**Background**

We build servo drives for gantries, robots and machine tools and sell them through specialist dealers. Their customers want one ready-joined axis drive: a servo motor with a planetary gearbox, bolted on by the gearbox face, turning a pinion, pulley or coupling. Dealers also want to exchange a motor or a gearbox alone, with hand tools. We expect 5,000 a year, at a middle price.

**Goals**

- Motor: 3 N m at standstill, 0.82 kW at 3,000 rpm. Ratio 5.
- Output: 12.6 N m at 600 rpm, 51 N m peak.
- Shaft load: 2,400 N radial at mid-shaft, or 1,900 N axial push. Bearing life of 20,000 h at the full radial load and 100 rpm.
- Output backlash at most 15 arcmin; torque ripple at most 5% at rated torque.
- The drive must know the rotor's magnetic angle at switch-on, and read the motor's data by itself.
- The power connection turns by hand through at least 240 degrees, the signal connection through at least 55.

**Constraints**

- At most 360 mm long, 110 mm wide and 150 mm high; at most 10 kg.
- Full standstill torque in 40 °C air without a fan. IP64. Greased for life.
- Machine side: spigot 68 h6 × 5, four M6 threads 12 deep on an 80 mm circle, plain shaft 22 k6 × 36 with an M8 centre hole.
- The motor is also sold alone, so it keeps its standard face: 96 mm square flange, spigot 80 j6 × 3, four 7 mm holes on a 100 mm circle, plain shaft 19 k6 × 40.
- Supply: inverter with a 600 V link through a six-pin M23 power plug. Signals and 24 V come through one hybrid RJ45 plug at 100 Mbit/s.

The designer's answer:

## What the shaft load asks

The pulley load governs the gearbox. At the 22 mm shaft's root, 2,400 N × 18 mm gives 43 N m, or 41 MPa of bending. The 51 N m peak adds 24 MPa of shear. The 1 mm root radius about doubles both, still far below the 400 MPa or so that tempered 42CrMo4 endures in bending, so the bearings are the harder problem.

| Output bearings | Front bearing load | Result |
|---|---|---|
| Both ahead of the planets, side by side, 16 apart | 2,400 × 47/16 = 7,050 N | about 3,500 h at 100 rpm |
| Both ahead, 49 apart | 3,920 N | 30 mm more barrel, the length of the planet cage |
| One on each side of the planets, 49 apart | 2,400 × 80/49 = 3,920 N | **chosen** |

The front bearing is a 6206 (30 × 62 × 16). Rated at 19.5 kN, it lasts (19.5/3.92)³ = 123 million turns, or 20,500 h. A 6007 fits the same bore and is 2 mm narrower, but its 16.8 kN would give only 13,100 h at the same load. The 20,000 h takes 19.3 kN and catalogues put the 6206 at 19.5 to 20.3, so the parts list asks for at least 19.5. The rear bearing, a 61910 (50 × 72 × 12), locates the carrier; the front one floats. Axial push passes through the rear bearing and input flange into four M4 screws, 475 N each.

## Five to one in a 90 mm barrel

Sun 18, planets 27 and ring 72 teeth give 1 + 72/18 = 5. Since (18 + 72)/3 is whole, three planets fit at equal angles.

I take module 0.8. The ring's roots are then 59.6 across, and every other bore in the barrel is wider (60.5, 62, 67 and 72), so a broach passes right through. Module 1 would put the roots at 74.5, wider than the rear bearing's seat.

At peak, each sun mesh carries 10.5 N m/(3 × 7.2 mm) = 486 N. Contact stress is about 900 MPa at the sun, which calls for case-hardened teeth. At the ring it is about 450 MPa, where tempered steel endures some 700, so the housing stays as tempered.

Teeth thinned by 0.02 leave 0.04 of play per mesh: 0.04/18 rad, or 8 arcmin at the output. The needles' 0.015 brings it to 11. Tooth tolerances and hardening distortion must fit into the 4 left; until they are set, it isn't shown that the flanks need no honing.

## Joining a plain motor shaft to the sun

A bellows coupling has to grip two shafts, one behind the other. A hollow slit hub grips one: the motor shaft enters its rear, and the sun is pressed into its front. It runs in its own 61905 bearing, so the gearbox stays closed when the motor comes off.

A ring with one M6 screw squeezes the hub. At 14 N m the screw pulls about 12 kN, which takes class 10.9 or better; the parts list must still name it. Counting only two pressed halves, 0.12 × 2 × 11.7 kN × 9.5 mm = 27 N m, against a 10.5 N m peak.

The price is a shaft line held by motor and hub bearings together. The pilots between them must be true, so the adapter's motor recess is held within 0.03 of its front bore. The spigot's 0.04 of play comes on top, and the load that this offset puts on the bearings has yet to be worked out.

## 3 N m without a fan

A 50 mm bore and a 56 mm rotor need 3/(2π × 0.025² × 0.056) = 13.6 kPa of air-gap shear, reasonable for still air.

- **Body.** A round stack inside an aluminium tube adds a part and a joint that heat must cross. I make the stack itself the outer wall, a cross 94 over its flats, with the tie screws in its arms.
- **Winding.** A distributed winding crosses over itself at the ends. Twelve tooth coils stand only 6 mm beyond the stack.
- **Insulation.** Moulded formers reach 4 mm into the slots, for creepage at 600 V; the length required for this plastic and pollution degree is still to be checked. Resin fills the 0.95 mm between coil and liner behind them. I estimate an 86 K winding rise with resin and 116 K without; class F allows 105 K. At standstill one phase can take two-thirds of the heat, and its own rise remains to be calculated.

## Smooth turning from one rotor sheet

Twelve slots and eight poles cog every 15 degrees. Two rotor packs set 7.5 degrees apart oppose each other. The locating tab sits 3.75 degrees off a pole, so turning the rear pack over gives the offset from a single sheet and a straight keyway. Crowned magnets soften the field's edges.

## Angle sensing and two turning connections

An optical encoder puts glass and electronics beside a hot winding. A resolver is only iron and copper. With four pole pairs, matching the rotor's, it gives the magnetic angle at once. It turns in its seat for alignment before three clamps hold it.

Its electronics sit in a module on top, which is also to store the motor's data; the board's chips aren't in the model yet. The module turns 66 degrees between the ends of an arc that runs over a pin. The bought M23 socket turns 270 degrees.

Phase leads rise through a 14 mm hole into the socket; earth has its own screw in the rear shield. Resolver and temperature leads meet the module's pigtail in two keyed plugs under the rear cover. The pigtail loops round the resolver, with slack for the swing.

## Materials and processes at 5,000 a year

| Pieces | Material | Process | What it asks of the shape |
|---|---|---|---|
| Gear housing | 42CrMo4 | turned, broached, ground | ring open at both ends |
| Carrier with shaft | 42CrMo4 | forged, turned, milled, ground | one piece, stepped |
| Planets, sun | 16MnCr5 | hobbed, case-hardened, ground | open run for the hob |
| Input hub | 42CrMo4 | turned, slit, ground | hardened seal track |
| Motor shaft | C45 | turned, ground | centres, hardened seal track |
| Clamp ring | C45 | turned, milled | one main milling set-up |
| Input flange | 6061-T6 | turned | round |
| Adapter | 6061-T6 | sawn extrusion, turned | constant square |
| Shields, resolver housing, rear cover, module case and base | A380 | die-cast, machined where needed | draft, cored corners |
| Stator and rotor sheets | M400-50A | stamped | 0.5 thick |
| Formers | PBT-GF30 V0 | moulded | parted at the stack face |
| Signal shroud | zinc | die-cast, nickel-plated | parted at mid-length |
| Gaskets | NBR | die-cut | flat |
| Interface board | FR4 | four-layer board | flat |

Bearings, seals, resolver, magnets, power socket, plugs and fasteners are bought.

## Building and exchanging

1. Fit the rotor to the front shield, lower the wound stator over it, then add the rear shield and four tie screws.
2. Add and align the resolver; add its housing, socket, module and cover.
3. Fit planets, pins and rear bearing to the carrier. Slide it into the ring by hand, then press on the front bearing.
4. Add grease, the input flange with hub and sun, and the adapter.
5. Join motor and gearbox. Tighten the clamp screw through the adapter's side hole, then the four flange screws.

To exchange either half, a dealer pulls the plug, slackens the clamp screw and removes the flange screws.

## Check against the brief

| Target | Verdict |
|---|---|
| 3 N m, 0.82 kW at 3,000 rpm | by calculation (2.6 N m × 314 rad/s = 0.82 kW); to be tested |
| 12.6 N m at 600 rpm, 51 N m peak, ratio 5 | ratio met; torque by calculation at 97% efficiency, to be tested |
| 20,000 h at 2,400 N, 100 rpm | met by calculation, 20,500 h; at 600 rpm, 20,000 h allows about 1,330 N |
| 1,900 N push | 54 MPa added in each M4 screw; preload to keep the flange seated must be set; to be tested |
| Backlash 15 arcmin | 11 by calculation, before tooth tolerances; to be tested |
| Ripple 5% | estimated 3%; to be tested |
| Magnetic angle, motor data | the resolver gives the angle; the module's board, which is to read it and keep the data, needs its circuit designed, then tested |
| Turning 240 and 55 degrees | met, 270 and 66, but only with the other connection turned clear; for the socket's last 25 degrees at either end the module must first be turned aside |
| 360 × 110 × 150 mm | met, 324 × 96 × 136; 336 long with the signal module turned fully to the rear |
| 10 kg | met, 9 kg |
| 40 °C without a fan | to be tested; depends on well-filled slots and the hottest phase |
| IP64 | to be tested; the output relies on the bearing's contact seals, with no separate lip seal; if they leak, the barrel must make room for one |
| Machine, motor and plug interfaces | sizes met; the motor spigot is diamond-turned to js5 (±0.0065), since js7's ±0.015 would overrun j6's +0.012/−0.007; both shaft ends are drawn 0.0085 over size and held to ±0.0065, which is k6's +0.002 to +0.015; 100 Mbit/s isn't shown without the board's circuit |
| Separate exchange, greased for life | met in layout; grease life to be tested |
| Middle price | not costed |

design.py (build123d, millimetres) builds the pieces and their assembly, and ends with product, the parts list, where each made piece names the folder of its shop programs. Its other words: bodies: what moves as one, the first standing still; joins: how the copies of a body hold; joints: a tree, each at 0 in the pose drawn; after: joints that move first; holds_by: the pair that keeps a setting, or hand, or load; stops: copies that meet at the end of a range; couples: gears, screws, belts and cables; cables: drawn only; order: each copy with the way it comes from, and how far; show: about six seconds of the product at work; stands: false if it is held, hung or bolted down; mounted: what a wall, door or bench holds; in_place: wound, tied or threaded where it sits; yearly: how many are made in a year; spec: the ratings, loads, sizes and flows of such a product; drives: what moves each axis; tolerances: datums, sizes and fits that matter, by piece. Part 1 of 3:

FILE: design.py
"""Servo gearmotor: 3 N m permanent-magnet motor with resolver and sensor module, on a single-stage planetary gearbox, ratio 5.

Coaxial pieces are built along their own z, which runs from the output shaft toward the rear; their y is up.
"""
import functools
import math

from build123d import *


# ---------------------------------------------------------------- general
AXIS_HEIGHT = 48
DRAFT, CORE_DRAFT, CAST_R = 1, 2, 1  # die castings: draft outside and inside, inside corners
STOCK = 0.5  # on cast faces that are machined
EDGE, SEAM = 0.5, 0.6  # lead-in chamfers; bevels at the joints of the motor's body
PILOT_PLAY, SLIP, K_FIT, K6_FIT = 0.04, 0.02, 0.01, 0.0085  # play of pilots and of slip fits; about the top of k5 on the bearing journals; middle of k6 on the shaft ends, where js6 then gives k6
PITCH = {2.5: 0.45, 3: 0.5, 4: 0.7, 5: 0.8, 6: 1, 8: 1.25}
TAP_DRILL = {2.5: 2.05, 3: 2.5, 4: 3.3, 5: 4.2, 6: 5, 8: 6.8}
CLEARANCE = {2.5: 2.7, 3: 3.4, 4: 4.5, 5: 5.5, 6: 6.6}
DRILL_POINT = 140

# ---------------------------------------------------------------- standard parts
B6206, B61910, B61905, B6204, B6202 = (30, 62, 16), (50, 72, 12), (25, 42, 9), (20, 47, 14), (15, 35, 11)  # bore, outside, width; sealed, greased for life, clearance C3
SHAFT_CLIPS = {30: (28.6, 1.5, 5, 3.5, 2, 4.5), 20: (19, 1.2, 4, 2.6, 2, 3.6), 16: (15.2, 1, 3.7, 2.2, 1.7, 3.3)}  # DIN 471: groove, thickness, lug, back, hole, gap
BORE_CLIPS = {47: (49.5, 1.75, 6.4, 4.4, 2.5, 7.3), 42: (44.5, 1.75, 5.9, 4.1, 2.5, 6.9)}  # DIN 472, likewise
SNAP_RINGS = {50: (48.8, 1.5, 2.3), 25: (24, 1.2, 1.5), 24: (23, 1.2, 1.5)}  # series WR, without lugs: groove, thickness, radial width
JOURNAL = {bearing: bearing[0] + K_FIT for bearing in (B6206, B61910, B6204, B6202)}  # k5; every outer ring slides in its seat
JOURNAL[B61905] = B61905[0]  # js5: the sun, pressed in under it, swells it to k5
UNDERSIZE, M6_OVER = 0.02, 0.01  # of bores that take a pressed pin; of dowel pins
CLIP_PLAY = 0.1
INPUT_SEAL_W, MOTOR_SEAL_W = 6, 7
PILOT_D, PILOT_L = 75, 6
RING_CORD, RING_GROOVE_DEPTH, RING_GROOVE_W = 1.5, 1.2, 2  # O-rings on the pilots, round the output bearing and on the module's neck
DOWEL_D, DOWEL_L, SPRING_PIN_WALL = 4, 12, 0.8

# ---------------------------------------------------------------- gearing
MODULE, PRESSURE_ANGLE = 0.8, 20
SUN_TEETH, PLANET_TEETH, PLANETS = 18, 27, 3
RING_TEETH = SUN_TEETH + 2 * PLANET_TEETH
RATIO = 1 + RING_TEETH / SUN_TEETH
BACKLASH = 0.02  # off each tooth: 8 arcmin at the output, 11 with the needles' play; the flanks run as cut and hardened, without honing
ORBIT = MODULE * (SUN_TEETH + PLANET_TEETH) / 2
PLANET_ANGLES = [90 + 360 / PLANETS * k for k in range(PLANETS)]
PLANET_W, CUP_D, TOOTH_LEAD = 15.8, 14, 0.8  # the teeth's ends are chamfered, so that they find their mesh
PLANET_BORE = CUP_D - 0.015  # N6: it sizes the drawn cup, and leaves the needles free on an m6 pin
PLANET_OD, SUN_OD, RING_ID = MODULE * (PLANET_TEETH + 2), MODULE * (SUN_TEETH + 2), MODULE * (RING_TEETH - 1.5)  # the ring's tips are cut back to clear the planets' roots
PIN_D, PIN_L, NEEDLE_L, NEEDLE_PLAY = 10, 30, 15, 0.015
THRUST_OD, THRUST_T = 18, 1
SUN_W, SUN_NECK_D, SUN_NECK_L, SUN_SHANK_D, SUN_SHANK_L, SUN_GRIP = 17.5, 12, 17, 10, 13, 0.025

# ---------------------------------------------------------------- gear housing
BARREL_D, BARREL_L = 90, 64
SPIGOT_D, SPIGOT_L = 68, 5  # h6, centres the gearbox in the machine
FACE_PCD, FACE_THREAD, FACE_DEPTH = 80, 6, 12
RELIEF_AT, RELIEF_D, RING_FROM, RING_TO = 12, 60.5, 22, 43  # every bore is wider than the ring's roots, so that the broach goes right through
OUTPUT_RING_AT = 5  # an O-ring seals the front bearing's seat, and keeps the ring from creeping
SHOULDER_D, END_PLAY = 67, 0.05  # of the rear output bearing, which locates the carrier between this shoulder and the input flange
CASE_PCD, CASE_ANGLE, CASE_THREAD, CASE_DEPTH = 82, 30, 4, 10.5

# ---------------------------------------------------------------- carrier with the output shaft; a bearing on each side of the cage, 49 apart
OUT_D, OUT_L, OUT_ROOT_R, SHOULDER_L = 22 + K6_FIT, 36, 1, 5  # k6
OUT_THREAD, OUT_THREAD_DEPTH, OUT_CENTRE_D = 8, 19, 12  # DIN 332 DS M8
ABUT_D, ABUT_L = 38, 5
CAGE_D, CAGE_FRONT, WINDOW_L, CAGE_REAR, CAGE_JOURNAL_L = 55, 7, 18, 5, 15.5
WINDOW_W, WINDOW_R, WINDOW_FLOOR, CAGE_BORE, CAGE_BORE_DEPTH = 28, 4.5, 5, 21, 40
PIN_WAY_D, PIN_REAMED, PIN_DRILLED = PIN_D + 0.2, CAGE_JOURNAL_L + PIN_L + 0.2, CAGE_JOURNAL_L + PIN_L + 0.8  # the pins pass the journal freely
CLIP_AT = OUT_L + SHOULDER_L
ABUT_AT = CLIP_AT + B6206[2]
CAGE_AT = ABUT_AT + ABUT_L
WINDOW_AT = CAGE_AT + CAGE_FRONT
CAGE_END = WINDOW_AT + WINDOW_L + CAGE_REAR
CARRIER_L = CAGE_END + CAGE_JOURNAL_L

# ---------------------------------------------------------------- input side
COLLAR_L = 5
INPUT_PILOT_D, INPUT_DISH_D, LIP_AT = B61910[1] - 0.01, 57, 4.5  # the pilot shares the rear output bearing's bore, and centres the sun
BOSS_D, BOSS_L, LIP_D, INPUT_BEARING_AT = 58, 13, 38.5, 6.5
INPUT_L = PILOT_L + COLLAR_L + BOSS_L
HUB_NOSE_D, HUB_COLLAR_D, HUB_SEAT_END, HUB_CLAMP_D, HUB_TAIL, HUB_FLOOR, HUB_SLIT, HUB_SAW_D = 18, 30, 25, 24, 3, 13.5, 1.5, 80
CLAMP_OD, CLAMP_W, CLAMP_SLIT, CLAMP_OFFSET, CLAMP_SEAT, CLAMP_POCKET, CLAMP_PLAY = 47, 14, 2, 17, 10, 11, 0.3
BALANCE_AT, BALANCE_ANGLE = 21, 183  # a flat on the clamp ring offsets its slit and the screw's seat
HUB_L = HUB_SEAT_END + CLAMP_W + HUB_TAIL
ADAPTER_W, ADAPTER_L, ADAPTER_CORNERS, NECK_L = 90, 32, 118, 12
ADAPTER_ROOM, RECESS_D, RECESS_L, CASE_BORE, CASE_SEAT = 66, 80.04, 4, 8, 16
PLUG_HOLE, PLUG_D, PLUG_BACK = 14, 15.5, 23
CLAMP_TURN = 180 - 63  # the screw looks at the plug

# ---------------------------------------------------------------- motor body
FLANGE_W, FLANGE_CORNERS, FLANGE_L, FLANGE_BEVEL = 96, 120, 9, 1  # IM B5
LEDGE_AT, LEDGE_SIZE = 11, (19, 2.5)  # on top, behind the flange
MOTOR_SPIGOT_D, MOTOR_SPIGOT_L, MOUNT_PCD, MOUNT_HOLE, MOUNT_THREAD, MOUNT_DEPTH = 80, 3, 100, 7, 6, 13
BODY_W, ARM_W, NOTCH_R, ARM_R = 94, 58, 7, 2
FRONT_L, STACK_L, REAR_L, HOUSING_L, COVER_L = 30, 58, 30, 34.6, 9
GASKET_T, GASKET_GAP = 1, 0.75  # pads under the screws set the gap
ROOM_R, POCKET_R, WALL = 40.5, 43.5, 4  # inside the shields
FRONT_POCKET, REAR_POCKET, HOUSING_POCKET = (-15, 15), (-15, 19), (-15.5, 15.5)  # across an arm
TIE_AT, TIE_THREAD, TIE_DEPTH, TIE_SEAT, TIE_NOTCH_R = (41.5, -20), 5, 11.5, 22, 5.5
HOUSING_SCREW_AT, HOUSING_DEPTH, HOUSING_SEAT, HOUSING_NOTCH_R = (42, 24), 9, 22.5, 4.75
DOWEL_AT, DOWEL_DEPTH = HOUSING_SCREW_AT, 7
CORE_AT, CORE_D, TOP_CORE_AT, TOP_CORE_D = (40.5, 22.5), 7, (-17.5, 43), 6  # pins that core out the arms' corners
COVER_SCREW_AT, COVER_DEPTH, COVER_SEAT = (42, -23.5), 10, 7.5
FRONT_HUB_D, FRONT_HUB_END, FRONT_BEARING_AT, FRONT_LIP_D, FRONT_WEB, SPIGOT_BORE = 54, 23, 7, 41, 1, 74
REAR_HUB_D, REAR_HUB_AT, REAR_BEARING_AT, REAR_LIP_D, REAR_DISH_R, WAVE_H = 43, 15, 17, 28, 33.5, 1.7
SHIM_BORE, SHIM_T = 25, 0.5  # DIN 988, chosen from 0.1 to 1 by the measured stack, so that the wave spring has its height
PAD_W, PAD_HEIGHT = 52, 48
UNDER_PAD, BESIDE_DOWEL = (29, 39.9), (26, 37.5)  # further pockets in the rear shield: width, reach
LEAD_HOLE, WIRE_HOLE, WIRE_AT = 14, 6, (0, 30.5)
EARTH_R, EARTH_ANGLE, EARTH_BOSS_D, EARTH_FACE_D, EARTH_AT, EARTH_DEPTH = 31, 120, 9, 11, 18, 8
TERMINAL_T, LOCK_T = 0.8, 0.5
HOUSING_ROOM_R, HOUSING_CORES, HOUSING_CORE_D = 41, ((-16.5, 42.7), (16.5, 42.7)), 4.5
COVER_WALL, COVER_LUG, COVER_PAD_R = 3, 2.5, 4.2

# ---------------------------------------------------------------- stator and rotor
SHEET = 0.5
STATOR_SHEETS = round(STACK_L / SHEET)  # as a rule: the stack is built to its height under the press, within half a sheet
RESIN = 0.3
SLOTS, STATOR_BORE, TOOTH_W, TIP_AT, YOKE_AT, SLOT_MOUTH = 12, 50, 7.5, 26.5, 38.5, 3
TOOTH_ANGLES = [360 / SLOTS * (k + 0.5) for k in range(SLOTS)]
LINER, WEDGE_T, SEPARATOR_T, STRIP_L = 0.25, 0.38, 0.76, STACK_L + 12
SKIRT_T, SKIRT_L, SKIRT_MOUTH = 0.95, 4, 4  # the formers' skirts lie inside the liners: 4 of creepage from wire to core, for the 600 V link
SLOT_WALL = LINER + SKIRT_T
FORMER_R, FORMER_H, SADDLE_H, HORN_W, HORN_T, HORN_H = 39.9, 8, 1.5, 11, 1.5, 6
COIL_FROM, COIL_TO, COIL_GAP = TIP_AT + SLOT_WALL + WEDGE_T + 0.05, YOKE_AT - SLOT_WALL - 0.05, 0.4
BARRIER = (8, 14, SEPARATOR_T)  # between the temperature sensor and its coil
POLES, ROTOR_L, ROTOR_BORE, ROTOR_GRIP, RIB_R, MAGNET_AT, MAGNET_W, MAGNET_R, BANDAGE = 8, 56, 24, 0.04, 23, 20.5, 14.6, 24.2, 0.3
# crowned magnets, on two packs that are half a cogging period apart: cogging 0.02 N m, and 3% of ripple at the rated torque
MAGNET_CROWN, SKEW = 14, 180 / math.lcm(SLOTS, POLES)
PACK_L = ROTOR_L / 2
PACK_SHEETS = round(PACK_L / SHEET)
KEY_W, KEY_PLAY, KEY_FLOOR, KEY_TIP = 4, 0.06, 10.7, 11  # the sheets' tab stands half the skew off a pole; the rear pack is turned over
LIGHT_D, LIGHT_R = 4, 16.5
SHAFT_D, SHAFT_L, SHAFT_THREAD, SHAFT_THREAD_DEPTH, SHAFT_CENTRE_D = 19 + K6_FIT, 40, 6, 16, 9  # k6, DIN 332 DS M6
SHAFT_COLLAR_D, SHAFT_REAR_D, TAIL_D, TAIL_THREAD, TAIL_DEPTH, TAIL_CENTRE_D = 28, 21, 12, 5, 10.5, 7
TAIL_SEAT_D = TAIL_D - SLIP
RESOLVER_D, RESOLVER_L, RESOLVER_SEAT, RESOLVER_RIM, RESOLVER_BORE, RESOLVER_ROTOR_L = 52.4, 24, 4, 5, 33, 22  # size 21
CLEAT_R, CLEAT_ANGLES, CLEAT_D, CLEAT_T, CLEAT_GAP = 30, (30, 150, 270), 10, 1.5, 0.15

# ---------------------------------------------------------------- power socket, M23 x 1, angled and turnable
SOCKET_AT, SOCKET_TURN, SOCKET_SWING = 15, 27, 270
FOOT_W, FOOT_PITCH, FOOT_T, FOOT_H, FOOT_DEPTH = 28, 22.6, 3, 10, 6
FOOT_RIM, FOOT_SLOPE_TO, FOOT_SLOPE = 1.5, 8, 12
ELBOW_D, ELBOW_AXIS, ELBOW_L, SOCKET_L, SOCKET_THREAD, SOCKET_D = 25, 27, 26, 42.5, 23, 21
UPRIGHT_D, GABLE = 22.5, ((-12, 16), (-1.5, 23), (12, 11))
BAND_AT, BAND_L, BAND_FLATS = 13, 8, 12
STOP_ARC = 40  # its own stop, as sold

# ---------------------------------------------------------------- sensor module; its y runs away from the socket
MODULE_AT, MODULE_TURN, MODULE_SWING = 24, 7, 66
MODULE_SEAT, MODULE_WALL = 49.5, 11
STOP_R, STOP_PIN_L, STOP_PIN_DEPTH, STOP_EAR_D, STOP_WAY, STOP_ROOF = 13, 8, 6, 8, (4.3, 1.8), 1  # a pin in the housing runs in an arc under the base (width, depth)
NECK_D, NECK_BORE, NECK_END, NECK_PLAY = 16, 10.5, 14, 0.2  # the bore passes the board's plug
NECK_RING_AT = 8.5
GRIP_AT, GRIP_W, GRIP_D = 3.5, 5, 14.5  # tolerance ring
MODULE_COLLAR_D, MODULE_COLLAR_H, BASE_T = 20, 0.5, 3
BASE_RIB_AT, BASE_RIB_Y, BASE_RIB = 10.6, -2.5, (1.8, 59, 8)  # keep the plate flat on its gasket
CASE_W, CASE_H, CASE_WALL, CASE_FRONT, CASE_BACK, CASE_LEAN = 27.4, 33, 2, -35, 31.5, 7
LEDGE_Y, LEDGE_H = -40.5, 8
PANEL_W, PANEL_L, PANEL_DEPTH = 13, 48, 0.5
SIDE_PANEL, SIDE_PANEL_AT, SIDE_PANEL_DEPTH = (50, 20), (-4, 19), 0.4
BEZEL_W, BEZEL_H = 1, 0.8
CASE_SCREWS, CASE_SCREW_DEPTH, CASE_BOSS_W, CASE_PAD_D = ((0, -36.5), (0, 27)), 5.5, 7.6, 4.6
SHROUD_Z, SHROUD_W, SHROUD_H, SHROUD_L, SHROUD_WALL = 20, 22, 23.5, 11.5, 1.3
WINDOW_SIZE, PLUG_WAY = (18.6, 18.6), (15.6, 15)
BOARD_W, BOARD_FROM, BOARD_TO, BOARD_T, POST_H, POST_D = 21, -31.5, 22.5, 1.6, 12.5, 5.5
POSTS, POST_DEPTH = ((7, -6.5), (-7, 19)), 5.5
JACK_W, JACK_L, JACK_H = 16, 21.4, 13.5  # RJ45
JACK_HOLES = ((3.25, 11.43, 10.95), (1.63, 15.49, 14))  # for its pegs and its shield: diameter, pitch, from the mouth
HEADER_AT = (0, 0.5)
LEAD_PLUG_L, LEAD_PLUG_H, LEAD_CLIP_H, LEAD_PLUG_ANGLE = 12, 7, 2.5, 180  # in-line plugs on the wall of the resolver housing
RESOLVER_PLUG, THERMAL_PLUG = (11, 27), (6, 15)  # width, place along the housing

# ---------------------------------------------------------------- labels
LABEL_L, LABEL_W, LABEL_AT, FILM = 43, 59, 34.5, 0.15
WARNING_SIDE, WARNING_AT, WARNING_DROP = 27, 13.3, 6

# ---------------------------------------------------------------- places along x; 0 is the motor's flange face
X_ADAPTER = -ADAPTER_L - NECK_L
X_INPUT = X_ADAPTER - COLLAR_L - PILOT_L
X_FACE = X_ADAPTER - COLLAR_L - BARREL_L
X_TIP = X_FACE - SPIGOT_L - CLIP_AT
X_WINDOW = X_TIP + WINDOW_AT
X_PLANET = X_WINDOW + (WINDOW_L - PLANET_W) / 2
X_SUN = X_INPUT - SUN_NECK_L - SUN_W
X_CLAMP = X_INPUT + HUB_SEAT_END
X_REAR = FRONT_L + STACK_L
X_ROTOR = FRONT_L + (STACK_L - ROTOR_L) / 2
X_HOUSING = X_REAR + REAR_L
X_COVER = X_HOUSING + HOUSING_L + GASKET_GAP
X_RESOLVER = X_HOUSING + PILOT_L - RESOLVER_SEAT
X_RESOLVER_ROTOR = X_RESOLVER + (RESOLVER_L - RESOLVER_ROTOR_L) / 2
X_TAIL = X_RESOLVER_ROTOR + RESOLVER_ROTOR_L - 0.5
Z_CASE = MODULE_COLLAR_H + BASE_T + GASKET_GAP
Z_BOARD = MODULE_COLLAR_H + BASE_T + POST_H
ARMS, LOWER_ARMS = (0, 90, 180, 270), (0, 180, 270)
ON_END = (Align.CENTER, Align.CENTER, Align.MIN)
HANGING = (Align.CENTER, Align.CENTER, Align.MAX)


# ================================================================ helpers
def tan(degrees):
    return math.tan(math.radians(degrees))


def polar(r, degrees):
    return r * math.cos(math.radians(degrees)), r * math.sin(math.radians(degrees))


def pinwheel(point):
    """A point and its copies on the other three arms."""
    x, y = point
    return [(x, y), (-y, x), (-x, -y), (y, -x)]


def chamfered(profile):
    """(diameter, z) points; a third number chamfers that corner."""
    points = []
    for k, (d, z, *size) in enumerate(profile):
        if not size:
            points.append((d, z))
            continue
        for other in (profile[k - 1], profile[(k + 1) % len(profile)]):
            share = size[0] / math.hypot((other[0] - d) / 2, other[1] - z)
            points.append((d + (other[0] - d) * share, z + (other[1] - z) * share))
    return points


def half_section(profile):
    """The sketch that a turned shape is revolved from."""
    with BuildSketch(Plane.XZ) as section:
        with BuildLine():
            Polyline(*[(d / 2, z) for d, z in chamfered(profile)], close=True)
        make_face()
    return section.sketch


def groove(d, floor_d, z, width):
    return half_section([(d, z), (floor_d, z), (floor_d, z + width), (d, z + width)])


def disc(radius):
    with BuildSketch() as outline:
        Circle(radius)
    return outline.sketch


def rounded(width, height, radius):
    with BuildSketch() as outline:
        RectangleRounded(width, height, radius)
    return outline.sketch


def drafted(outline, z, length, angle, radius=0):
    """The outline at z, drawn up or down so far, narrowing by the angle; radius rounds its far end."""
    with BuildPart() as prism:
        extrude(outline, abs(length), dir=(0, 0, 1), taper=angle)
        if radius:
            fillet(prism.edges().group_by(Axis.Z)[-1], radius)
    return Pos(0, 0, z) * (prism.part if length > 0 else prism.part.mirror(Plane.XY))


def drill_depth(thread, depth):
    return depth + 2 * PITCH[thread]


@functools.cache
def blind_hole(d, depth, thread=0, thread_depth=0):
    """Runs from z = 0 down, and ends in the drill's point."""
    mouth = [(thread, 0), (thread, -thread_depth), (d, -thread_depth)] if thread else [(d, 0)]
    with BuildPart() as hole:
        revolve(half_section([(0, 0), *mouth, (d, -depth), (0, -depth - d / 2 / tan(DRILL_POINT / 2))]), Axis.Z)
    return hole.part


def tapped(thread, depth):
    return blind_hole(TAP_DRILL[thread], drill_depth(thread, depth), thread, depth)


@functools.cache
def core_pin(d, depth, through=False):
    """A cored hole, from z = 0 down."""
    with BuildPart() as pin:
        Cone(d / 2 - depth * tan(CORE_DRAFT), d / 2, depth, align=HANGING)
        if not through:
            fillet(pin.edges().sort_by(Axis.Z)[0], 0.6)
    return pin.part


def from_front(points, z=0):
    return [Location((x, y, z), (180, 0, 0)) for x, y in points]


def from_rear(points, z):
    return [Location((x, y, z)) for x, y in points]


def from_top(points, height):
    """points: (x, z) on the top face."""
    return [Location((x, height, z), (-90, 0, 0)) for x, z in points]


def centre_cone(d, thread):
    """60 degree centre in a shaft's end."""
    with BuildPart() as cone:
        Cone(thread / 2, d / 2, (d - thread) / 2 / tan(30), align=HANGING)
    return cone.part


def flank(teeth, thickness, inner, outer):
    """Points (radius, half angle) up an involute flank."""
    pitch_r = MODULE * teeth / 2
    base_r = pitch_r * math.cos(math.radians(PRESSURE_ANGLE))
    involute = lambda r: math.degrees(math.tan(math.acos(min(base_r / r, 1))) - math.acos(min(base_r / r, 1)))
    start = max(inner, base_r)
    radii = [inner] * (inner < base_r) + [start + (outer - start) * share for share in (0, 0.12, 0.35, 0.65, 1)]
    return [(r, math.degrees(thickness / 2 / pitch_r) + involute(pitch_r) - involute(r)) for r in radii]


def toothed(teeth, side, first=0):
    """Outline of a wheel whose teeth have this flank; a tooth lies at the angle first."""
    edges = []
    for k in range(teeth):
        at = first + 360 / teeth * k
        for hand in (-1, 1):
            points = [polar(r, at + hand * half) for r, half in side]
            if len(points) > 5:
                edges.append(Edge.make_line(*points[:2]))
            edges += [Edge.make_three_point_arc(*points[-5:-2]), Edge.make_three_point_arc(*points[-3:])]
        edges.append(Edge.make_three_point_arc(*[polar(side[-1][0], at + hand * side[-1][1]) for hand in (-1, 0, 1)]))
        edges.append(Edge.make_three_point_arc(*[polar(side[0][0], at + a) for a in (side[0][1], 180 / teeth, 360 / teeth - side[0][1])]))
    with BuildSketch() as wheel:
        add(Face(Wire(edges)))
    return wheel.sketch


def spur_gear(teeth):
    return toothed(teeth, flank(teeth, MODULE * math.pi / 2 - BACKLASH, MODULE * (teeth / 2 - 1.25), MODULE * (teeth / 2 + 1)))


RING_GAP = flank(RING_TEETH, MODULE * math.pi / 2 + BACKLASH, RING_ID / 2, MODULE * (RING_TEETH / 2 + 1.25))


def body_outline(grow=0.0):
    """The motor's cross-shaped section."""
    with BuildSketch() as outline:
        Rectangle(BODY_W + 2 * grow, ARM_W + 2 * grow)
        Rectangle(ARM_W + 2 * grow, BODY_W + 2 * grow)
        fillet(outline.vertices().sort_by_distance((0, 0, 0))[4:], ARM_R + grow)
        fillet(outline.vertices().sort_by_distance((0, 0, 0))[:4], NOTCH_R - grow)
    return outline.sketch


def body_wall(length):
    """A casting's outside between two faces that are machined later; it is parted behind its front bevel."""
    outline = body_outline((length - SEAM) * tan(DRAFT))
    with BuildPart() as wall:
        add(drafted(outline, SEAM, length + STOCK - SEAM, DRAFT))
        add(drafted(outline, SEAM, -SEAM - STOCK, 45))
    return wall.part


def pocket_outline(sides, angle, reach=POCKET_R):
    """Cores out the arm at that angle."""
    with BuildSketch() as pocket:
        with Locations(Rot(0, 0, angle) * Pos(0, sides[0])):
            RectangleRounded(reach, sides[1] - sides[0], 3, align=Align.MIN)
    return pocket.sketch


def cored_room(radius, sides, arms, z, depth, draft=CORE_DRAFT):
    """The round room in a casting and the pockets in its arms, from the open end at z."""
    with BuildPart() as room:
        for outline in [disc(radius), *[pocket_outline(sides, angle) for angle in arms]]:
            add(drafted(outline, z, depth, draft, CAST_R))
    return room.part


def notch_outline(point, radius):
    """The seat of a screw head in an arm's corner, open to both faces."""
    x, y = point
    with BuildSketch() as notch:
        with Locations((x - radius + BODY_W / 8, y + math.copysign(BODY_W / 8 - radius, y))):
            RectangleRounded(BODY_W / 4, BODY_W / 4, radius)
    return notch.sketch


def notch(point, radius, seat, depth, draft):
    """The same as a solid, opening toward the rear."""
    return drafted(notch_outline(point, radius + depth * tan(draft)), seat + depth, -depth, draft)


# ================================================================ gearbox
SHOULDER_AT = BARREL_L - PILOT_L - B61910[2] - END_PLAY
BARREL_OUTSIDE = [(B6206[1] + 2 * EDGE, -SPIGOT_L), (SPIGOT_D, -SPIGOT_L, EDGE), (SPIGOT_D, 0), (BARREL_D, 0, EDGE), (BARREL_D, BARREL_L, 0.3), (B61910[1] + 1.2, BARREL_L)]
BARREL_REAR_BORE = [(B61910[1], BARREL_L - 1.5), (B61910[1], SHOULDER_AT), (SHOULDER_D, SHOULDER_AT), (SHOULDER_D, RING_TO), (RELIEF_D, RING_TO), (RING_ID, RING_TO - 1), (RING_ID, RING_FROM)]  # a cone leads the planets into the teeth
BARREL_FRONT_BORE = [(RELIEF_D, RING_FROM), (RELIEF_D, RELIEF_AT), (B6206[1], RELIEF_AT), (B6206[1], -SPIGOT_L + EDGE)]  # the front bearing floats
BARREL_GROOVE = (B6206[1], B6206[1] + 2 * RING_GROOVE_DEPTH, OUTPUT_RING_AT - RING_GROOVE_W / 2, RING_GROOVE_W)
FACE_HOLES = pinwheel((FACE_PCD / 2, 0))
CASE_HOLES = pinwheel(polar(CASE_PCD / 2, CASE_ANGLE))


def make_gear_housing():
    with BuildPart() as housing:
        revolve(half_section(BARREL_OUTSIDE + BARREL_REAR_BORE + BARREL_FRONT_BORE), Axis.Z)
        revolve(groove(*BARREL_GROOVE), Axis.Z, mode=Mode.SUBTRACT)
        extrude(Plane.XY.offset(RING_FROM) * toothed(RING_TEETH, RING_GAP, 180 / RING_TEETH), RING_TO - RING_FROM, dir=(0, 0, 1), mode=Mode.SUBTRACT)
        with Locations(*from_front(FACE_HOLES)):
            add(tapped(FACE_THREAD, FACE_DEPTH), mode=Mode.SUBTRACT)
        with Locations(*from_rear(CASE_HOLES, BARREL_L)):
            add(tapped(CASE_THREAD, CASE_DEPTH), mode=Mode.SUBTRACT)
    return housing.part


CARRIER_SHAFT = [(0, 0), (OUT_D, 0, 1), (OUT_D, OUT_L), (JOURNAL[B6206], OUT_L, EDGE), (JOURNAL[B6206], ABUT_AT), (ABUT_D, ABUT_AT), (ABUT_D, CAGE_AT), (CAGE_D, CAGE_AT, EDGE)]
CARRIER_CAGE = [(CAGE_D, CAGE_END, 0.3), (JOURNAL[B61910], CAGE_END), (JOURNAL[B61910], CARRIER_L, EDGE), (CAGE_BORE, CARRIER_L), (CAGE_BORE, CARRIER_L - CAGE_BORE_DEPTH), (0, CARRIER_L - CAGE_BORE_DEPTH)]
CARRIER_GROOVES = [(JOURNAL[B6206], SHAFT_CLIPS[30][0], CLIP_AT - SHAFT_CLIPS[30][1] - CLIP_PLAY, SHAFT_CLIPS[30][1] + CLIP_PLAY),
                   (JOURNAL[B61910], SNAP_RINGS[50][0], CAGE_END + B61910[2], SNAP_RINGS[50][1] + CLIP_PLAY)]
PIN_HOLES = [polar(ORBIT, a) for a in PLANET_ANGLES]


def make_carrier():
    with BuildPart() as carrier:
        revolve(half_section(CARRIER_SHAFT + CARRIER_CAGE), Axis.Z)
        fillet(carrier.edges().filter_by(GeomType.CIRCLE).filter_by_position(Axis.Z, OUT_L - 0.1, OUT_L + 0.1).sort_by(SortBy.RADIUS)[0], OUT_ROOT_R)
        for slot in CARRIER_GROOVES:
            revolve(groove(*slot), Axis.Z, mode=Mode.SUBTRACT)
        for angle in PLANET_ANGLES:  # a window for each planet
            with BuildSketch(Plane((*polar(WINDOW_FLOOR, angle), WINDOW_AT + WINDOW_L / 2), (*polar(1, angle + 90), 0), (*polar(1, angle), 0))):
                RectangleRounded(WINDOW_W, WINDOW_L, WINDOW_R)
            extrude(amount=CAGE_D / 2, mode=Mode.SUBTRACT)
        with Locations(*from_rear(PIN_HOLES, CARRIER_L)):
            Cylinder(PIN_WAY_D / 2, CAGE_JOURNAL_L, align=HANGING, mode=Mode.SUBTRACT)
            Cylinder((PIN_D - UNDERSIZE) / 2, PIN_REAMED, align=HANGING, mode=Mode.SUBTRACT)
            Cylinder(PIN_D / 2 - 0.1, PIN_DRILLED, align=HANGING, mode=Mode.SUBTRACT)
        with Locations(*from_front([(0, 0)])):
            add(tapped(OUT_THREAD, OUT_THREAD_DEPTH), mode=Mode.SUBTRACT)
            add(centre_cone(OUT_CENTRE_D, OUT_THREAD), mode=Mode.SUBTRACT)
    return carrier.part


def tooth_lead(outside, z, inward):
    """The chamfer on the end of a gear's teeth."""
    return half_section([(outside - 2 * TOOTH_LEAD, z), (outside + 2, z), (outside + 2, z + inward * (TOOTH_LEAD + 1))])


def make_planet():
    with BuildPart() as planet:
        extrude(spur_gear(PLANET_TEETH), PLANET_W, dir=(0, 0, 1))
        for z, inward in ((0, 1), (PLANET_W, -1)):
            revolve(tooth_lead(PLANET_OD, z, inward), Axis.Z, mode=Mode.SUBTRACT)
            revolve(half_section([(0, z), (PLANET_BORE + 2 * EDGE, z), (PLANET_BORE, z + inward * EDGE), (PLANET_BORE, PLANET_W / 2), (0, PLANET_W / 2)]), Axis.Z, mode=Mode.SUBTRACT)
    return planet.part


SUN_L = SUN_W + SUN_NECK_L + SUN_SHANK_L
SUN_SHANK = [(SUN_NECK_D, SUN_W), (SUN_NECK_D, SUN_W + SUN_NECK_L), (SUN_SHANK_D + SUN_GRIP, SUN_W + SUN_NECK_L), (SUN_SHANK_D + SUN_GRIP, SUN_L - 1), (SUN_SHANK_D - 1, SUN_L), (0, SUN_L)]


def make_sun():
    with BuildPart() as sun:
        extrude(spur_gear(SUN_TEETH), SUN_W, dir=(0, 0, 1))
        revolve(tooth_lead(SUN_OD, 0, 1), Axis.Z, mode=Mode.SUBTRACT)
        revolve(half_section([(0, SUN_W), *SUN_SHANK]), Axis.Z)
    return sun.part


HUB_NOSE = [(HUB_NOSE_D, 0, 0.3), (HUB_NOSE_D, LIP_AT), (HUB_COLLAR_D, LIP_AT, 0.3)]
HUB_OUTSIDE = [(HUB_COLLAR_D, INPUT_BEARING_AT), (JOURNAL[B61905], INPUT_BEARING_AT), (JOURNAL[B61905], HUB_SEAT_END - 1), (HUB_CLAMP_D - SLIP, HUB_SEAT_END), (HUB_CLAMP_D - SLIP, HUB_L, EDGE)]
HUB_BORE = SHAFT_D + SLIP  # F6
HUB_INSIDE = [(HUB_BORE, HUB_L, EDGE), (HUB_BORE, HUB_FLOOR), (SUN_SHANK_D, HUB_FLOOR), (SUN_SHANK_D, 0, 0.3)]
HUB_GROOVES = [(JOURNAL[B61905], SNAP_RINGS[25][0], INPUT_BEARING_AT + B61905[2], SNAP_RINGS[25][1] + CLIP_PLAY),
               (HUB_CLAMP_D, SNAP_RINGS[24][0], HUB_SEAT_END + CLAMP_W + CLAMP_PLAY, SNAP_RINGS[24][1] + CLIP_PLAY)]  # the second keeps the slackened clamp ring on


def make_input_hub():
    with BuildPart() as hub:
        revolve(half_section(HUB_NOSE + HUB_OUTSIDE + HUB_INSIDE), Axis.Z)
        for slot in HUB_GROOVES:
            revolve(groove(*slot), Axis.Z, mode=Mode.SUBTRACT)
        with BuildSketch(Plane.XZ):  # the slit ends in the saw's arc
            with Locations((0, HUB_SEAT_END - 1 + HUB_SAW_D / 2)):
                Circle(HUB_SAW_D / 2)
        extrude(amount=HUB_SLIT / 2, both=True, mode=Mode.SUBTRACT)
    return hub.part


CLAMP_BLANK = [(HUB_CLAMP_D, 0, 0.3), (CLAMP_OD, 0, EDGE), (CLAMP_OD, CLAMP_W, EDGE), (HUB_CLAMP_D, CLAMP_W, 0.3)]


def make_clamp_ring():
    with BuildPart() as ring:
        revolve(half_section(CLAMP_BLANK), Axis.Z)
        with BuildSketch(Plane.XZ.offset(-CLAMP_SEAT)):  # pocket for the screw's head; its cheeks tie the lug to the ring
            SlotCenterPoint((CLAMP_OD / 2, CLAMP_W / 2), (CLAMP_OFFSET, CLAMP_W / 2), CLAMP_POCKET)
        extrude(amount=-CLAMP_OD, mode=Mode.SUBTRACT)
        with BuildSketch():
            Rectangle(CLAMP_OD, CLAMP_SLIT, align=(Align.MIN, Align.CENTER))
            with PolarLocations(BALANCE_AT, 1, BALANCE_ANGLE):
                Rectangle(CLAMP_OD, CLAMP_OD, align=(Align.MIN, Align.CENTER))
        extrude(amount=CLAMP_W, mode=Mode.SUBTRACT)
        with Locations(*from_top([(CLAMP_OFFSET, CLAMP_W / 2)], 0)):
            Cylinder(CLEARANCE[6] / 2, CLAMP_OD, align=ON_END, mode=Mode.SUBTRACT)
            Cylinder(6 / 2, CLAMP_OD, align=HANGING, mode=Mode.SUBTRACT)  # M6
    return ring.part


INPUT_OUTSIDE = [(INPUT_PILOT_D, 0, EDGE), (INPUT_PILOT_D, PILOT_L), (BARREL_D, PILOT_L, 0.3), (BARREL_D, PILOT_L + COLLAR_L, 0.3), (BOSS_D - SLIP, PILOT_L + COLLAR_L), (BOSS_D - SLIP, INPUT_L, EDGE)]
INPUT_SEAT = [(B61905[1] + 0.8, INPUT_L), (B61905[1], INPUT_L - 1), (B61905[1], INPUT_BEARING_AT), (LIP_D, INPUT_BEARING_AT)]
INPUT_DISH = [(LIP_D, LIP_AT), (INPUT_DISH_D, LIP_AT), (SHOULDER_D, 0)]  # clears the carrier's end
RING_GROOVE_AT = (PILOT_L - RING_GROOVE_W) / 2
INPUT_GROOVES = [(B61910[1], B61910[1] - 2 * RING_GROOVE_DEPTH, RING_GROOVE_AT, RING_GROOVE_W), (B61905[1], BORE_CLIPS[42][0], INPUT_BEARING_AT + B61905[2], BORE_CLIPS[42][1] + CLIP_PLAY)]


def make_input_flange():
    with BuildPart() as flange:
        revolve(half_section(INPUT_OUTSIDE + INPUT_SEAT + INPUT_DISH), Axis.Z)
        for slot in INPUT_GROOVES:
            revolve(groove(*slot), Axis.Z, mode=Mode.SUBTRACT)
        with Locations(*from_rear(CASE_HOLES, PILOT_L)):
            Cylinder(CLEARANCE[CASE_THREAD] / 2, COLLAR_L, align=ON_END, mode=Mode.SUBTRACT)
    return flange.part


ADAPTER_END = NECK_L + ADAPTER_L
ADAPTER_NECK_D = BARREL_D - 0.2
ADAPTER_INSIDE = [(RECESS_D + 2 * EDGE, ADAPTER_END), (RECESS_D, ADAPTER_END - EDGE), (RECESS_D, ADAPTER_END - RECESS_L), (ADAPTER_ROOM, ADAPTER_END - RECESS_L), (ADAPTER_ROOM, NECK_L), (BOSS_D, NECK_L), (BOSS_D, EDGE), (BOSS_D + 2 * EDGE, 0)]
MOUNT_HOLES = pinwheel(polar(MOUNT_PCD / 2, 45))


def make_adapter():
    with BuildPart() as adapter:
        with BuildSketch():
            Rectangle(ADAPTER_W, ADAPTER_W)
        extrude(amount=ADAPTER_END)
        turned = [(ADAPTER_NECK_D, 0, 0.3), (ADAPTER_NECK_D, NECK_L), (ADAPTER_CORNERS, NECK_L, EDGE), (ADAPTER_CORNERS, ADAPTER_END, EDGE)]
        revolve(half_section(turned + ADAPTER_INSIDE), Axis.Z, mode=Mode.INTERSECT)
        with Locations(*from_rear(CASE_HOLES, ADAPTER_END)):
            CounterBoreHole(CLEARANCE[CASE_THREAD] / 2, CASE_BORE / 2, ADAPTER_END - CASE_SEAT)
        with Locations(*from_rear(MOUNT_HOLES, ADAPTER_END)):
            add(tapped(MOUNT_THREAD, MOUNT_DEPTH), mode=Mode.SUBTRACT)
        with BuildSketch(Plane.YZ):  # way to the clamp screw
            with Locations((0, ADAPTER_END - PLUG_BACK)):
                Circle(PLUG_HOLE / 2)
        extrude(amount=-ADAPTER_W, mode=Mode.SUBTRACT)
    return adapter.part


# ================================================================ motor
FRONT_BORE = [(B6204[1] + 0.8, -MOTOR_SPIGOT_L + EDGE), (B6204[1], -MOTOR_SPIGOT_L + EDGE + 1), (B6204[1], FRONT_BEARING_AT + B6204[2]), (FRONT_LIP_D, FRONT_BEARING_AT + B6204[2]), (FRONT_LIP_D, FRONT_HUB_END)]
FRONT_GROOVE = (B6204[1], BORE_CLIPS[47][0], FRONT_BEARING_AT - BORE_CLIPS[47][1] - CLIP_PLAY, BORE_CLIPS[47][1] + CLIP_PLAY)
FRONT_FACE = [(MOTOR_SPIGOT_D, -MOTOR_SPIGOT_L, EDGE), (MOTOR_SPIGOT_D, 0), (FLANGE_CORNERS + 2, 0)]
TIE_HOLES = pinwheel(TIE_AT)
DOWEL_HOLES, BOND_HOLE = pinwheel(DOWEL_AT)[::2], pinwheel(DOWEL_AT)[1]
HOUSING_HOLES = pinwheel(HOUSING_SCREW_AT)
COVER_HOLES = pinwheel(COVER_SCREW_AT)


@functools.cache
def front_shield_casting():
    """Parted at the bevel on the back of the flange."""
    nose, parting = -MOTOR_SPIGOT_L - STOCK, FLANGE_L - SEAM
    with BuildPart() as casting:
        with BuildSketch(mode=Mode.PRIVATE) as flange:
            Rectangle(FLANGE_W, FLANGE_W)
            Circle(FLANGE_CORNERS / 2, mode=Mode.INTERSECT)
            fillet(flange.vertices(), 3)
        add(drafted(flange.sketch, parting, -parting - STOCK, DRAFT))
        chamfer(casting.edges().group_by(Axis.Z)[0], FLANGE_BEVEL + STOCK)
        add(drafted(flange.sketch, parting, SEAM, 45))
        extrude(Plane.XY.offset(parting) * body_outline((FRONT_L - parting) * tan(DRAFT)), FRONT_L + STOCK - parting, taper=DRAFT)
        chamfer(casting.edges().group_by(Axis.Z)[-1], SEAM + STOCK)
        with BuildSketch(Plane.XY.offset(parting)):
            with Locations((LEDGE_AT, FLANGE_W / 2)):
                Rectangle(LEDGE_SIZE[0], WALL, align=(Align.CENTER, Align.MAX))
        extrude(amount=LEDGE_SIZE[1] + SEAM, taper=CORE_DRAFT)
        add(cored_room(ROOM_R, FRONT_POCKET, ARMS, FRONT_L + STOCK, FRONT_WEB + WALL - FRONT_L - STOCK), mode=Mode.SUBTRACT)
        revolve(half_section([(0, nose), (MOTOR_SPIGOT_D + 1, nose), (MOTOR_SPIGOT_D + 1.4, -STOCK), (0, -STOCK)]), Axis.Z)  # spigot
        revolve(half_section([(0, FRONT_WEB), (FRONT_HUB_D + 4, FRONT_WEB), (FRONT_HUB_D + 4, FRONT_WEB + WALL), (FRONT_HUB_D + 1.2, FRONT_WEB + WALL + 1.4), (FRONT_HUB_D, FRONT_HUB_END, 1.5), (0, FRONT_HUB_END)]), Axis.Z)  # bearing hub; its chamfer keeps 3 mm from the coils
        revolve(half_section([(FRONT_HUB_D, nose), (SPIGOT_BORE, nose), (SPIGOT_BORE - 0.8, FRONT_WEB, 1), (FRONT_HUB_D + 0.8, FRONT_WEB, 1)]), Axis.Z, mode=Mode.SUBTRACT)
        lip = FRONT_BEARING_AT + B6204[2] - STOCK
        revolve(half_section([(0, nose), (B6204[1] - 0.7, nose), (B6204[1] - 2, lip, 0.8), (FRONT_LIP_D - 1, lip), (FRONT_LIP_D - 1.3, FRONT_HUB_END), (0, FRONT_HUB_END)]), Axis.Z, mode=Mode.SUBTRACT)  # cored bore
        for side, depth in ((1, 20), (-1, 14)):  # under the dowels and under the tie screws
            with Locations(*from_front(pinwheel((CORE_AT[0], side * CORE_AT[1])), -STOCK)):
                add(core_pin(CORE_D, depth), mode=Mode.SUBTRACT)
        with Locations(*from_rear(MOUNT_HOLES, FLANGE_L)):
            add(core_pin(MOUNT_HOLE - 0.6, FLANGE_L + STOCK, through=True), mode=Mode.SUBTRACT)
        for holes, d, depth in ((TIE_HOLES, 3.8, 11), (pinwheel(DOWEL_AT), 3.4, DOWEL_DEPTH)):
            with Locations(*from_rear(holes, FRONT_L + STOCK)):
                add(core_pin(d, depth), mode=Mode.SUBTRACT)
    return casting.part


def make_front_shield():
    with BuildPart() as shield:
        add(front_shield_casting())
        nose = -MOTOR_SPIGOT_L
        revolve(half_section([(0, nose - 1), (0, FRONT_HUB_END), *FRONT_BORE[::-1], (FRONT_HUB_D + 2, nose + EDGE), (FRONT_HUB_D + 2, nose), *FRONT_FACE, (FLANGE_CORNERS + 2, nose - 1)]), Axis.Z, mode=Mode.SUBTRACT)
        revolve(groove(*FRONT_GROOVE), Axis.Z, mode=Mode.SUBTRACT)
        split(bisect_by=Plane.XY.offset(FRONT_L), keep=Keep.BOTTOM)
        with Locations(*from_rear(MOUNT_HOLES, FLANGE_L)):
            Cylinder(MOUNT_HOLE / 2, FLANGE_L, align=HANGING, mode=Mode.SUBTRACT)
        with Locations(*from_rear(TIE_HOLES, FRONT_L)):
            add(tapped(TIE_THREAD, TIE_DEPTH), mode=Mode.SUBTRACT)
        with Locations(*from_rear(DOWEL_HOLES, FRONT_L)):
            add(blind_hole(DOWEL_D - 0.2, DOWEL_DEPTH + 0.6, DOWEL_D - UNDERSIZE, DOWEL_DEPTH), mode=Mode.SUBTRACT)
        with Locations((*BOND_HOLE, FRONT_L)):
            add(blind_hole(DOWEL_D, DOWEL_DEPTH), mode=Mode.SUBTRACT)
    return shield.part


REAR_END = REAR_L + PILOT_L
REAR_FLOOR = REAR_BEARING_AT + B6202[2] + WAVE_H + SHIM_T
REAR_BORE = [(B6202[1] + 2 * EDGE, REAR_HUB_AT), (B6202[1], REAR_HUB_AT + EDGE), (B6202[1], REAR_FLOOR), (REAR_LIP_D, REAR_FLOOR), (REAR_LIP_D, REAR_END - RESOLVER_SEAT)]
RESOLVER_SEAT_D = RESOLVER_D + PILOT_PLAY  # the resolver is turned in it to set its angle
REAR_SEAT = [(RESOLVER_SEAT_D, REAR_END - RESOLVER_SEAT), (RESOLVER_SEAT_D, REAR_END, 0.3)]
REAR_PILOT = [(PILOT_D - PILOT_PLAY, REAR_END, EDGE), (PILOT_D - PILOT_PLAY, REAR_L), (FLANGE_CORNERS - 4, REAR_L)]
REAR_GROOVE = (PILOT_D, PILOT_D - 2 * RING_GROOVE_DEPTH, REAR_L + RING_GROOVE_AT, RING_GROOVE_W)
CLEAT_HOLES = [polar(CLEAT_R, a) for a in CLEAT_ANGLES]
EARTH_HOLE = polar(EARTH_R, EARTH_ANGLE)
FOOT_HOLES = [(x, SOCKET_AT + z) for x, z in pinwheel((FOOT_PITCH / 2, FOOT_PITCH / 2))]


@functools.cache
def rear_shield_casting():
    """Parted at the bevel toward the stator."""
    floor, dish = REAR_L - WALL, REAR_L - 1
    with BuildPart() as casting:
        add(body_wall(REAR_L))
        chamfer(casting.edges().group_by(Axis.Z)[-1], SEAM + STOCK)
        with BuildPart(mode=Mode.PRIVATE) as pad:  # of the power socket; its ends run out into the bevels
            with BuildSketch(Plane.YZ):
                low, high = BODY_W / 2 - 1, PAD_HEIGHT + STOCK
                Polygon((low, SEAM), (high, SEAM), (high - REAR_L * tan(DRAFT) / 2, REAR_L - 2), (BODY_W / 2, REAR_L - SEAM), (low, REAR_L - SEAM), align=None)
            extrude(amount=PAD_W / 2, both=True)
            with BuildSketch(Plane.XY.offset(SEAM)):
                Rectangle(PAD_W, 2 * BODY_W)
            extrude(amount=REAR_L, taper=DRAFT, mode=Mode.INTERSECT)
        add(pad.part)
        revolve(half_section([(0, REAR_L), (PILOT_D + 1.4, REAR_L), (PILOT_D + 0.8, REAR_END + STOCK), (0, REAR_END + STOCK)]), Axis.Z)
        add(cored_room(ROOM_R, REAR_POCKET, LOWER_ARMS, -STOCK, floor + STOCK), mode=Mode.SUBTRACT)
        add(drafted(pocket_outline((-UNDER_PAD[0] / 2, UNDER_PAD[0] / 2), 90, UNDER_PAD[1]), -STOCK, floor + STOCK, 1.5, CAST_R), mode=Mode.SUBTRACT)
        for angle in ARMS:
            add(drafted(pocket_outline((0, BESIDE_DOWEL[0]), angle, BESIDE_DOWEL[1]), -STOCK, floor + STOCK, CORE_DRAFT, CAST_R), mode=Mode.SUBTRACT)
        revolve(half_section([(0, floor), (2 * REAR_DISH_R, floor), (2 * REAR_DISH_R - 2, dish), (0, dish)]), Axis.Z, mode=Mode.SUBTRACT)
        revolve(half_section([(0, REAR_HUB_AT), (REAR_HUB_D, REAR_HUB_AT), (REAR_HUB_D + 1, dish - 1), (REAR_HUB_D + 3, dish), (0, dish)]), Axis.Z)  # bearing hub
        with BuildPart(mode=Mode.PRIVATE) as walls:  # round the tie screws' notches
            with Locations(*from_rear(TIE_HOLES, TIE_SEAT - 3)):
                Cone(TIE_NOTCH_R + 3, TIE_NOTCH_R + 3.3, floor - TIE_SEAT + 4, align=ON_END)
            extrude(body_outline(-1), REAR_L, mode=Mode.INTERSECT)
        add(walls.part)
        with Locations((*EARTH_HOLE, EARTH_AT - STOCK)):
            Cone(EARTH_BOSS_D / 2, EARTH_BOSS_D / 2 + 0.5, dish - EARTH_AT + STOCK, align=ON_END)
        with PolarLocations(0, 4):
            add(notch(TIE_AT, TIE_NOTCH_R, TIE_SEAT, REAR_L + STOCK - TIE_SEAT, CORE_DRAFT), mode=Mode.SUBTRACT)
        seat = REAR_END - RESOLVER_SEAT + STOCK
        revolve(half_section([(0, REAR_HUB_AT), (B6202[1] - 0.8, REAR_HUB_AT), (B6202[1] - 1.8, REAR_FLOOR - STOCK, 0.8), (REAR_LIP_D - 0.8, REAR_FLOOR - STOCK), (REAR_LIP_D - 1.2, seat),
                              (RESOLVER_D - 1.4, seat, 0.8), (RESOLVER_D - 0.8, REAR_END + STOCK), (0, REAR_END + STOCK)]), Axis.Z, mode=Mode.SUBTRACT)  # cored bores
        for holes, d, depth in ((TIE_HOLES, 5.2, TIE_SEAT + STOCK), (HOUSING_HOLES, 3.6, 14), ([TOP_CORE_AT], TOP_CORE_D, 22)):
            with Locations(*from_front(holes, -STOCK)):
                add(core_pin(d, depth, holes is TIE_HOLES), mode=Mode.SUBTRACT)
        with Locations(*from_front([EARTH_HOLE], EARTH_AT - STOCK)):
            add(core_pin(3, EARTH_DEPTH), mode=Mode.SUBTRACT)
        for holes, z, d, depth in ((HOUSING_HOLES, REAR_L, 3, HOUSING_DEPTH), ([TOP_CORE_AT], REAR_L, 5, 6.5), ([EARTH_HOLE], REAR_END, TOP_CORE_D, PILOT_L + 1)):
            with Locations(*from_rear(holes, z + STOCK)):
                add(core_pin(d, depth), mode=Mode.SUBTRACT)
    return casting.part

def make_rear_shield():
    with BuildPart() as shield:
        add(rear_shield_casting())
        revolve(half_section([(0, REAR_HUB_AT), *REAR_BORE, *REAR_SEAT, *REAR_PILOT, (REAR_PILOT[-1][0], REAR_END + 1), (0, REAR_END + 1)]), Axis.Z, mode=Mode.SUBTRACT)
        revolve(groove(*REAR_GROOVE), Axis.Z, mode=Mode.SUBTRACT)
        split(bisect_by=Plane.XY, keep=Keep.TOP)
        split(bisect_by=Plane.XZ.offset(-PAD_HEIGHT), keep=Keep.TOP)
        with Locations(*TIE_HOLES):
            Cylinder(CLEARANCE[TIE_THREAD] / 2, TIE_SEAT, align=ON_END, mode=Mode.SUBTRACT)
        with Locations(*from_front(DOWEL_HOLES)):
            add(blind_hole(DOWEL_D - 0.2, DOWEL_DEPTH + 0.6, DOWEL_D - UNDERSIZE, DOWEL_DEPTH), mode=Mode.SUBTRACT)
        with Locations(*from_front([BOND_HOLE])):
            add(blind_hole(DOWEL_D, DOWEL_DEPTH), mode=Mode.SUBTRACT)
        with Locations(*from_front([EARTH_HOLE], EARTH_AT)):  # spot face and thread of the earth screw
            Cylinder(EARTH_FACE_D / 2, 2 * STOCK, align=ON_END, mode=Mode.SUBTRACT)
            add(tapped(4, EARTH_DEPTH), mode=Mode.SUBTRACT)
        with Locations(*from_rear(HOUSING_HOLES, REAR_L)):
            add(tapped(4, HOUSING_DEPTH), mode=Mode.SUBTRACT)
        with Locations(*from_rear(CLEAT_HOLES, REAR_END)):
            Cylinder(3 / 2, PILOT_L + WALL, align=HANGING, mode=Mode.SUBTRACT)  # M3
        with Locations((*WIRE_AT, REAR_END)):
            Cylinder(WIRE_HOLE / 2, PILOT_L + WALL, align=HANGING, mode=Mode.SUBTRACT)
        with Locations(*from_top([(0, SOCKET_AT)], PAD_HEIGHT)):
            Cylinder(LEAD_HOLE / 2, PAD_HEIGHT - ROOM_R + 2, align=HANGING, mode=Mode.SUBTRACT)
        with Locations(*from_top(FOOT_HOLES, PAD_HEIGHT)):
            add(tapped(3, FOOT_DEPTH), mode=Mode.SUBTRACT)
    return shield.part


HOUSING_BORE = [(PILOT_D + 1.2, 0), (PILOT_D, 1.5), (PILOT_D, PILOT_L)]
CLIP_FLAT_W, CLIP_FLAT_R, CLIP_FLAT_AT = 33, 4.5, 10.5  # seat of the module's circlip
CLIP_FLAT, NECK_CORE_D, STOP_CORE_D = MODULE_SEAT - MODULE_WALL, NECK_D - 1.2, DOWEL_D - 0.6


@functools.cache
def resolver_housing_casting():
    """Parted at the front bevel; a slide forms the module's seat and cores its bore."""
    seat, rise = from_top([(0, MODULE_AT)], MODULE_SEAT + STOCK), MODULE_SEAT - BODY_W / 2 + 1
    with BuildPart() as casting:
        add(body_wall(HOUSING_L))
        with BuildPart(mode=Mode.PRIVATE) as room:
            add(cored_room(HOUSING_ROOM_R, HOUSING_POCKET, LOWER_ARMS, HOUSING_L + STOCK, PILOT_L - HOUSING_L - STOCK))
            split(bisect_by=Plane((0, CLIP_FLAT - 0.2, HOUSING_L), (1, 0, 0), (0, 1, -tan(1.5))), keep=Keep.BOTTOM)  # stock under the module's neck
        add(room.part, mode=Mode.SUBTRACT)
        revolve(half_section([(0, -STOCK), (PILOT_D - 1.4, -STOCK), (PILOT_D - 0.8, PILOT_L), (0, PILOT_L)]), Axis.Z, mode=Mode.SUBTRACT)
        with PolarLocations(0, 4):
            add(notch(HOUSING_SCREW_AT, HOUSING_NOTCH_R, HOUSING_SEAT, HOUSING_L + STOCK - HOUSING_SEAT, DRAFT), mode=Mode.SUBTRACT)
        for holes, d, depth in ((HOUSING_HOLES, 4.2, HOUSING_SEAT + STOCK), (pinwheel((CORE_AT[0], -CORE_AT[1])), CORE_D, 20), (HOUSING_CORES, HOUSING_CORE_D, 15), ([(x, 42.5) for x in (-9, 0, 9)], HOUSING_CORE_D, 13)):
            with Locations(*from_front(holes, -STOCK)):
                add(core_pin(d, depth, holes is HOUSING_HOLES), mode=Mode.SUBTRACT)
        for holes, d, depth in ((COVER_HOLES, 3, 9), (HOUSING_CORES[1:], HOUSING_CORE_D, 15)):
            with Locations(*from_rear(holes, HOUSING_L + STOCK)):
                add(core_pin(d, depth), mode=Mode.SUBTRACT)
        with BuildSketch(mode=Mode.PRIVATE) as ear:  # for the stop pin
            with Locations((-STOP_R / 2, 0)):
                SlotCenterToCenter(STOP_R, STOP_EAR_D)
        with Locations(*seat):
            add(drafted(ear.sketch, -rise, rise, 2 * CORE_DRAFT))
            Cone(MODULE_COLLAR_D / 2 + 0.2, MODULE_COLLAR_D / 2, rise, align=HANGING)
            add(core_pin(NECK_CORE_D, MODULE_WALL + 2, through=True), mode=Mode.SUBTRACT)
            with Locations((-STOP_R, 0)):
                add(core_pin(STOP_CORE_D, STOP_PIN_DEPTH + 1), mode=Mode.SUBTRACT)
    return casting.part


def make_resolver_housing():
    with BuildPart() as housing:
        add(resolver_housing_casting())
        split(bisect_by=Plane.XY, keep=Keep.TOP)
        split(bisect_by=Plane.XY.offset(HOUSING_L), keep=Keep.BOTTOM)
        revolve(half_section([(0, 0), *HOUSING_BORE, (0, PILOT_L)]), Axis.Z, mode=Mode.SUBTRACT)
        with BuildSketch(Plane.XY.offset(CLIP_FLAT_AT)):
            with Locations((0, CLIP_FLAT)):
                RectangleRounded(CLIP_FLAT_W, 3 * CLIP_FLAT_R, CLIP_FLAT_R, align=(Align.CENTER, Align.MAX))
        extrude(amount=HOUSING_L, mode=Mode.SUBTRACT)
        with Locations(*HOUSING_HOLES):
            Cylinder(CLEARANCE[4] / 2, HOUSING_SEAT, align=ON_END, mode=Mode.SUBTRACT)
        with Locations(*from_rear(COVER_HOLES, HOUSING_L)):
            add(tapped(4, COVER_DEPTH), mode=Mode.SUBTRACT)
        with Locations(*from_top([(0, MODULE_AT)], MODULE_SEAT)):  # seat and bore of the module's neck
            Cylinder(MODULE_COLLAR_D, WALL, align=ON_END, mode=Mode.SUBTRACT)
            Cylinder(NECK_D / 2, MODULE_WALL + 1, align=HANGING, mode=Mode.SUBTRACT)
            Cone(NECK_D / 2, NECK_D / 2 + EDGE, EDGE, align=HANGING, mode=Mode.SUBTRACT)
        with Locations(*from_top([(-STOP_R, MODULE_AT)], MODULE_SEAT)):
            add(blind_hole(DOWEL_D - 0.2, STOP_PIN_DEPTH + 0.6, DOWEL_D - UNDERSIZE, STOP_PIN_DEPTH), mode=Mode.SUBTRACT)
    return housing.part


def cover_gasket_outline():
    with BuildSketch() as outline:
        add(body_outline())
        with PolarLocations(0, 4):
            add(notch_outline(HOUSING_SCREW_AT, HOUSING_NOTCH_R), mode=Mode.SUBTRACT)
            add(notch_outline(COVER_SCREW_AT, COVER_PAD_R + 0.2), mode=Mode.SUBTRACT)
        Circle(HOUSING_ROOM_R, mode=Mode.SUBTRACT)
        for angle in LOWER_ARMS:
            add(pocket_outline(HOUSING_POCKET, angle), mode=Mode.SUBTRACT)
    return outline.sketch


def make_cover_gasket():
    with BuildPart() as gasket:
        extrude(cover_gasket_outline(), GASKET_T)
    return gasket.part
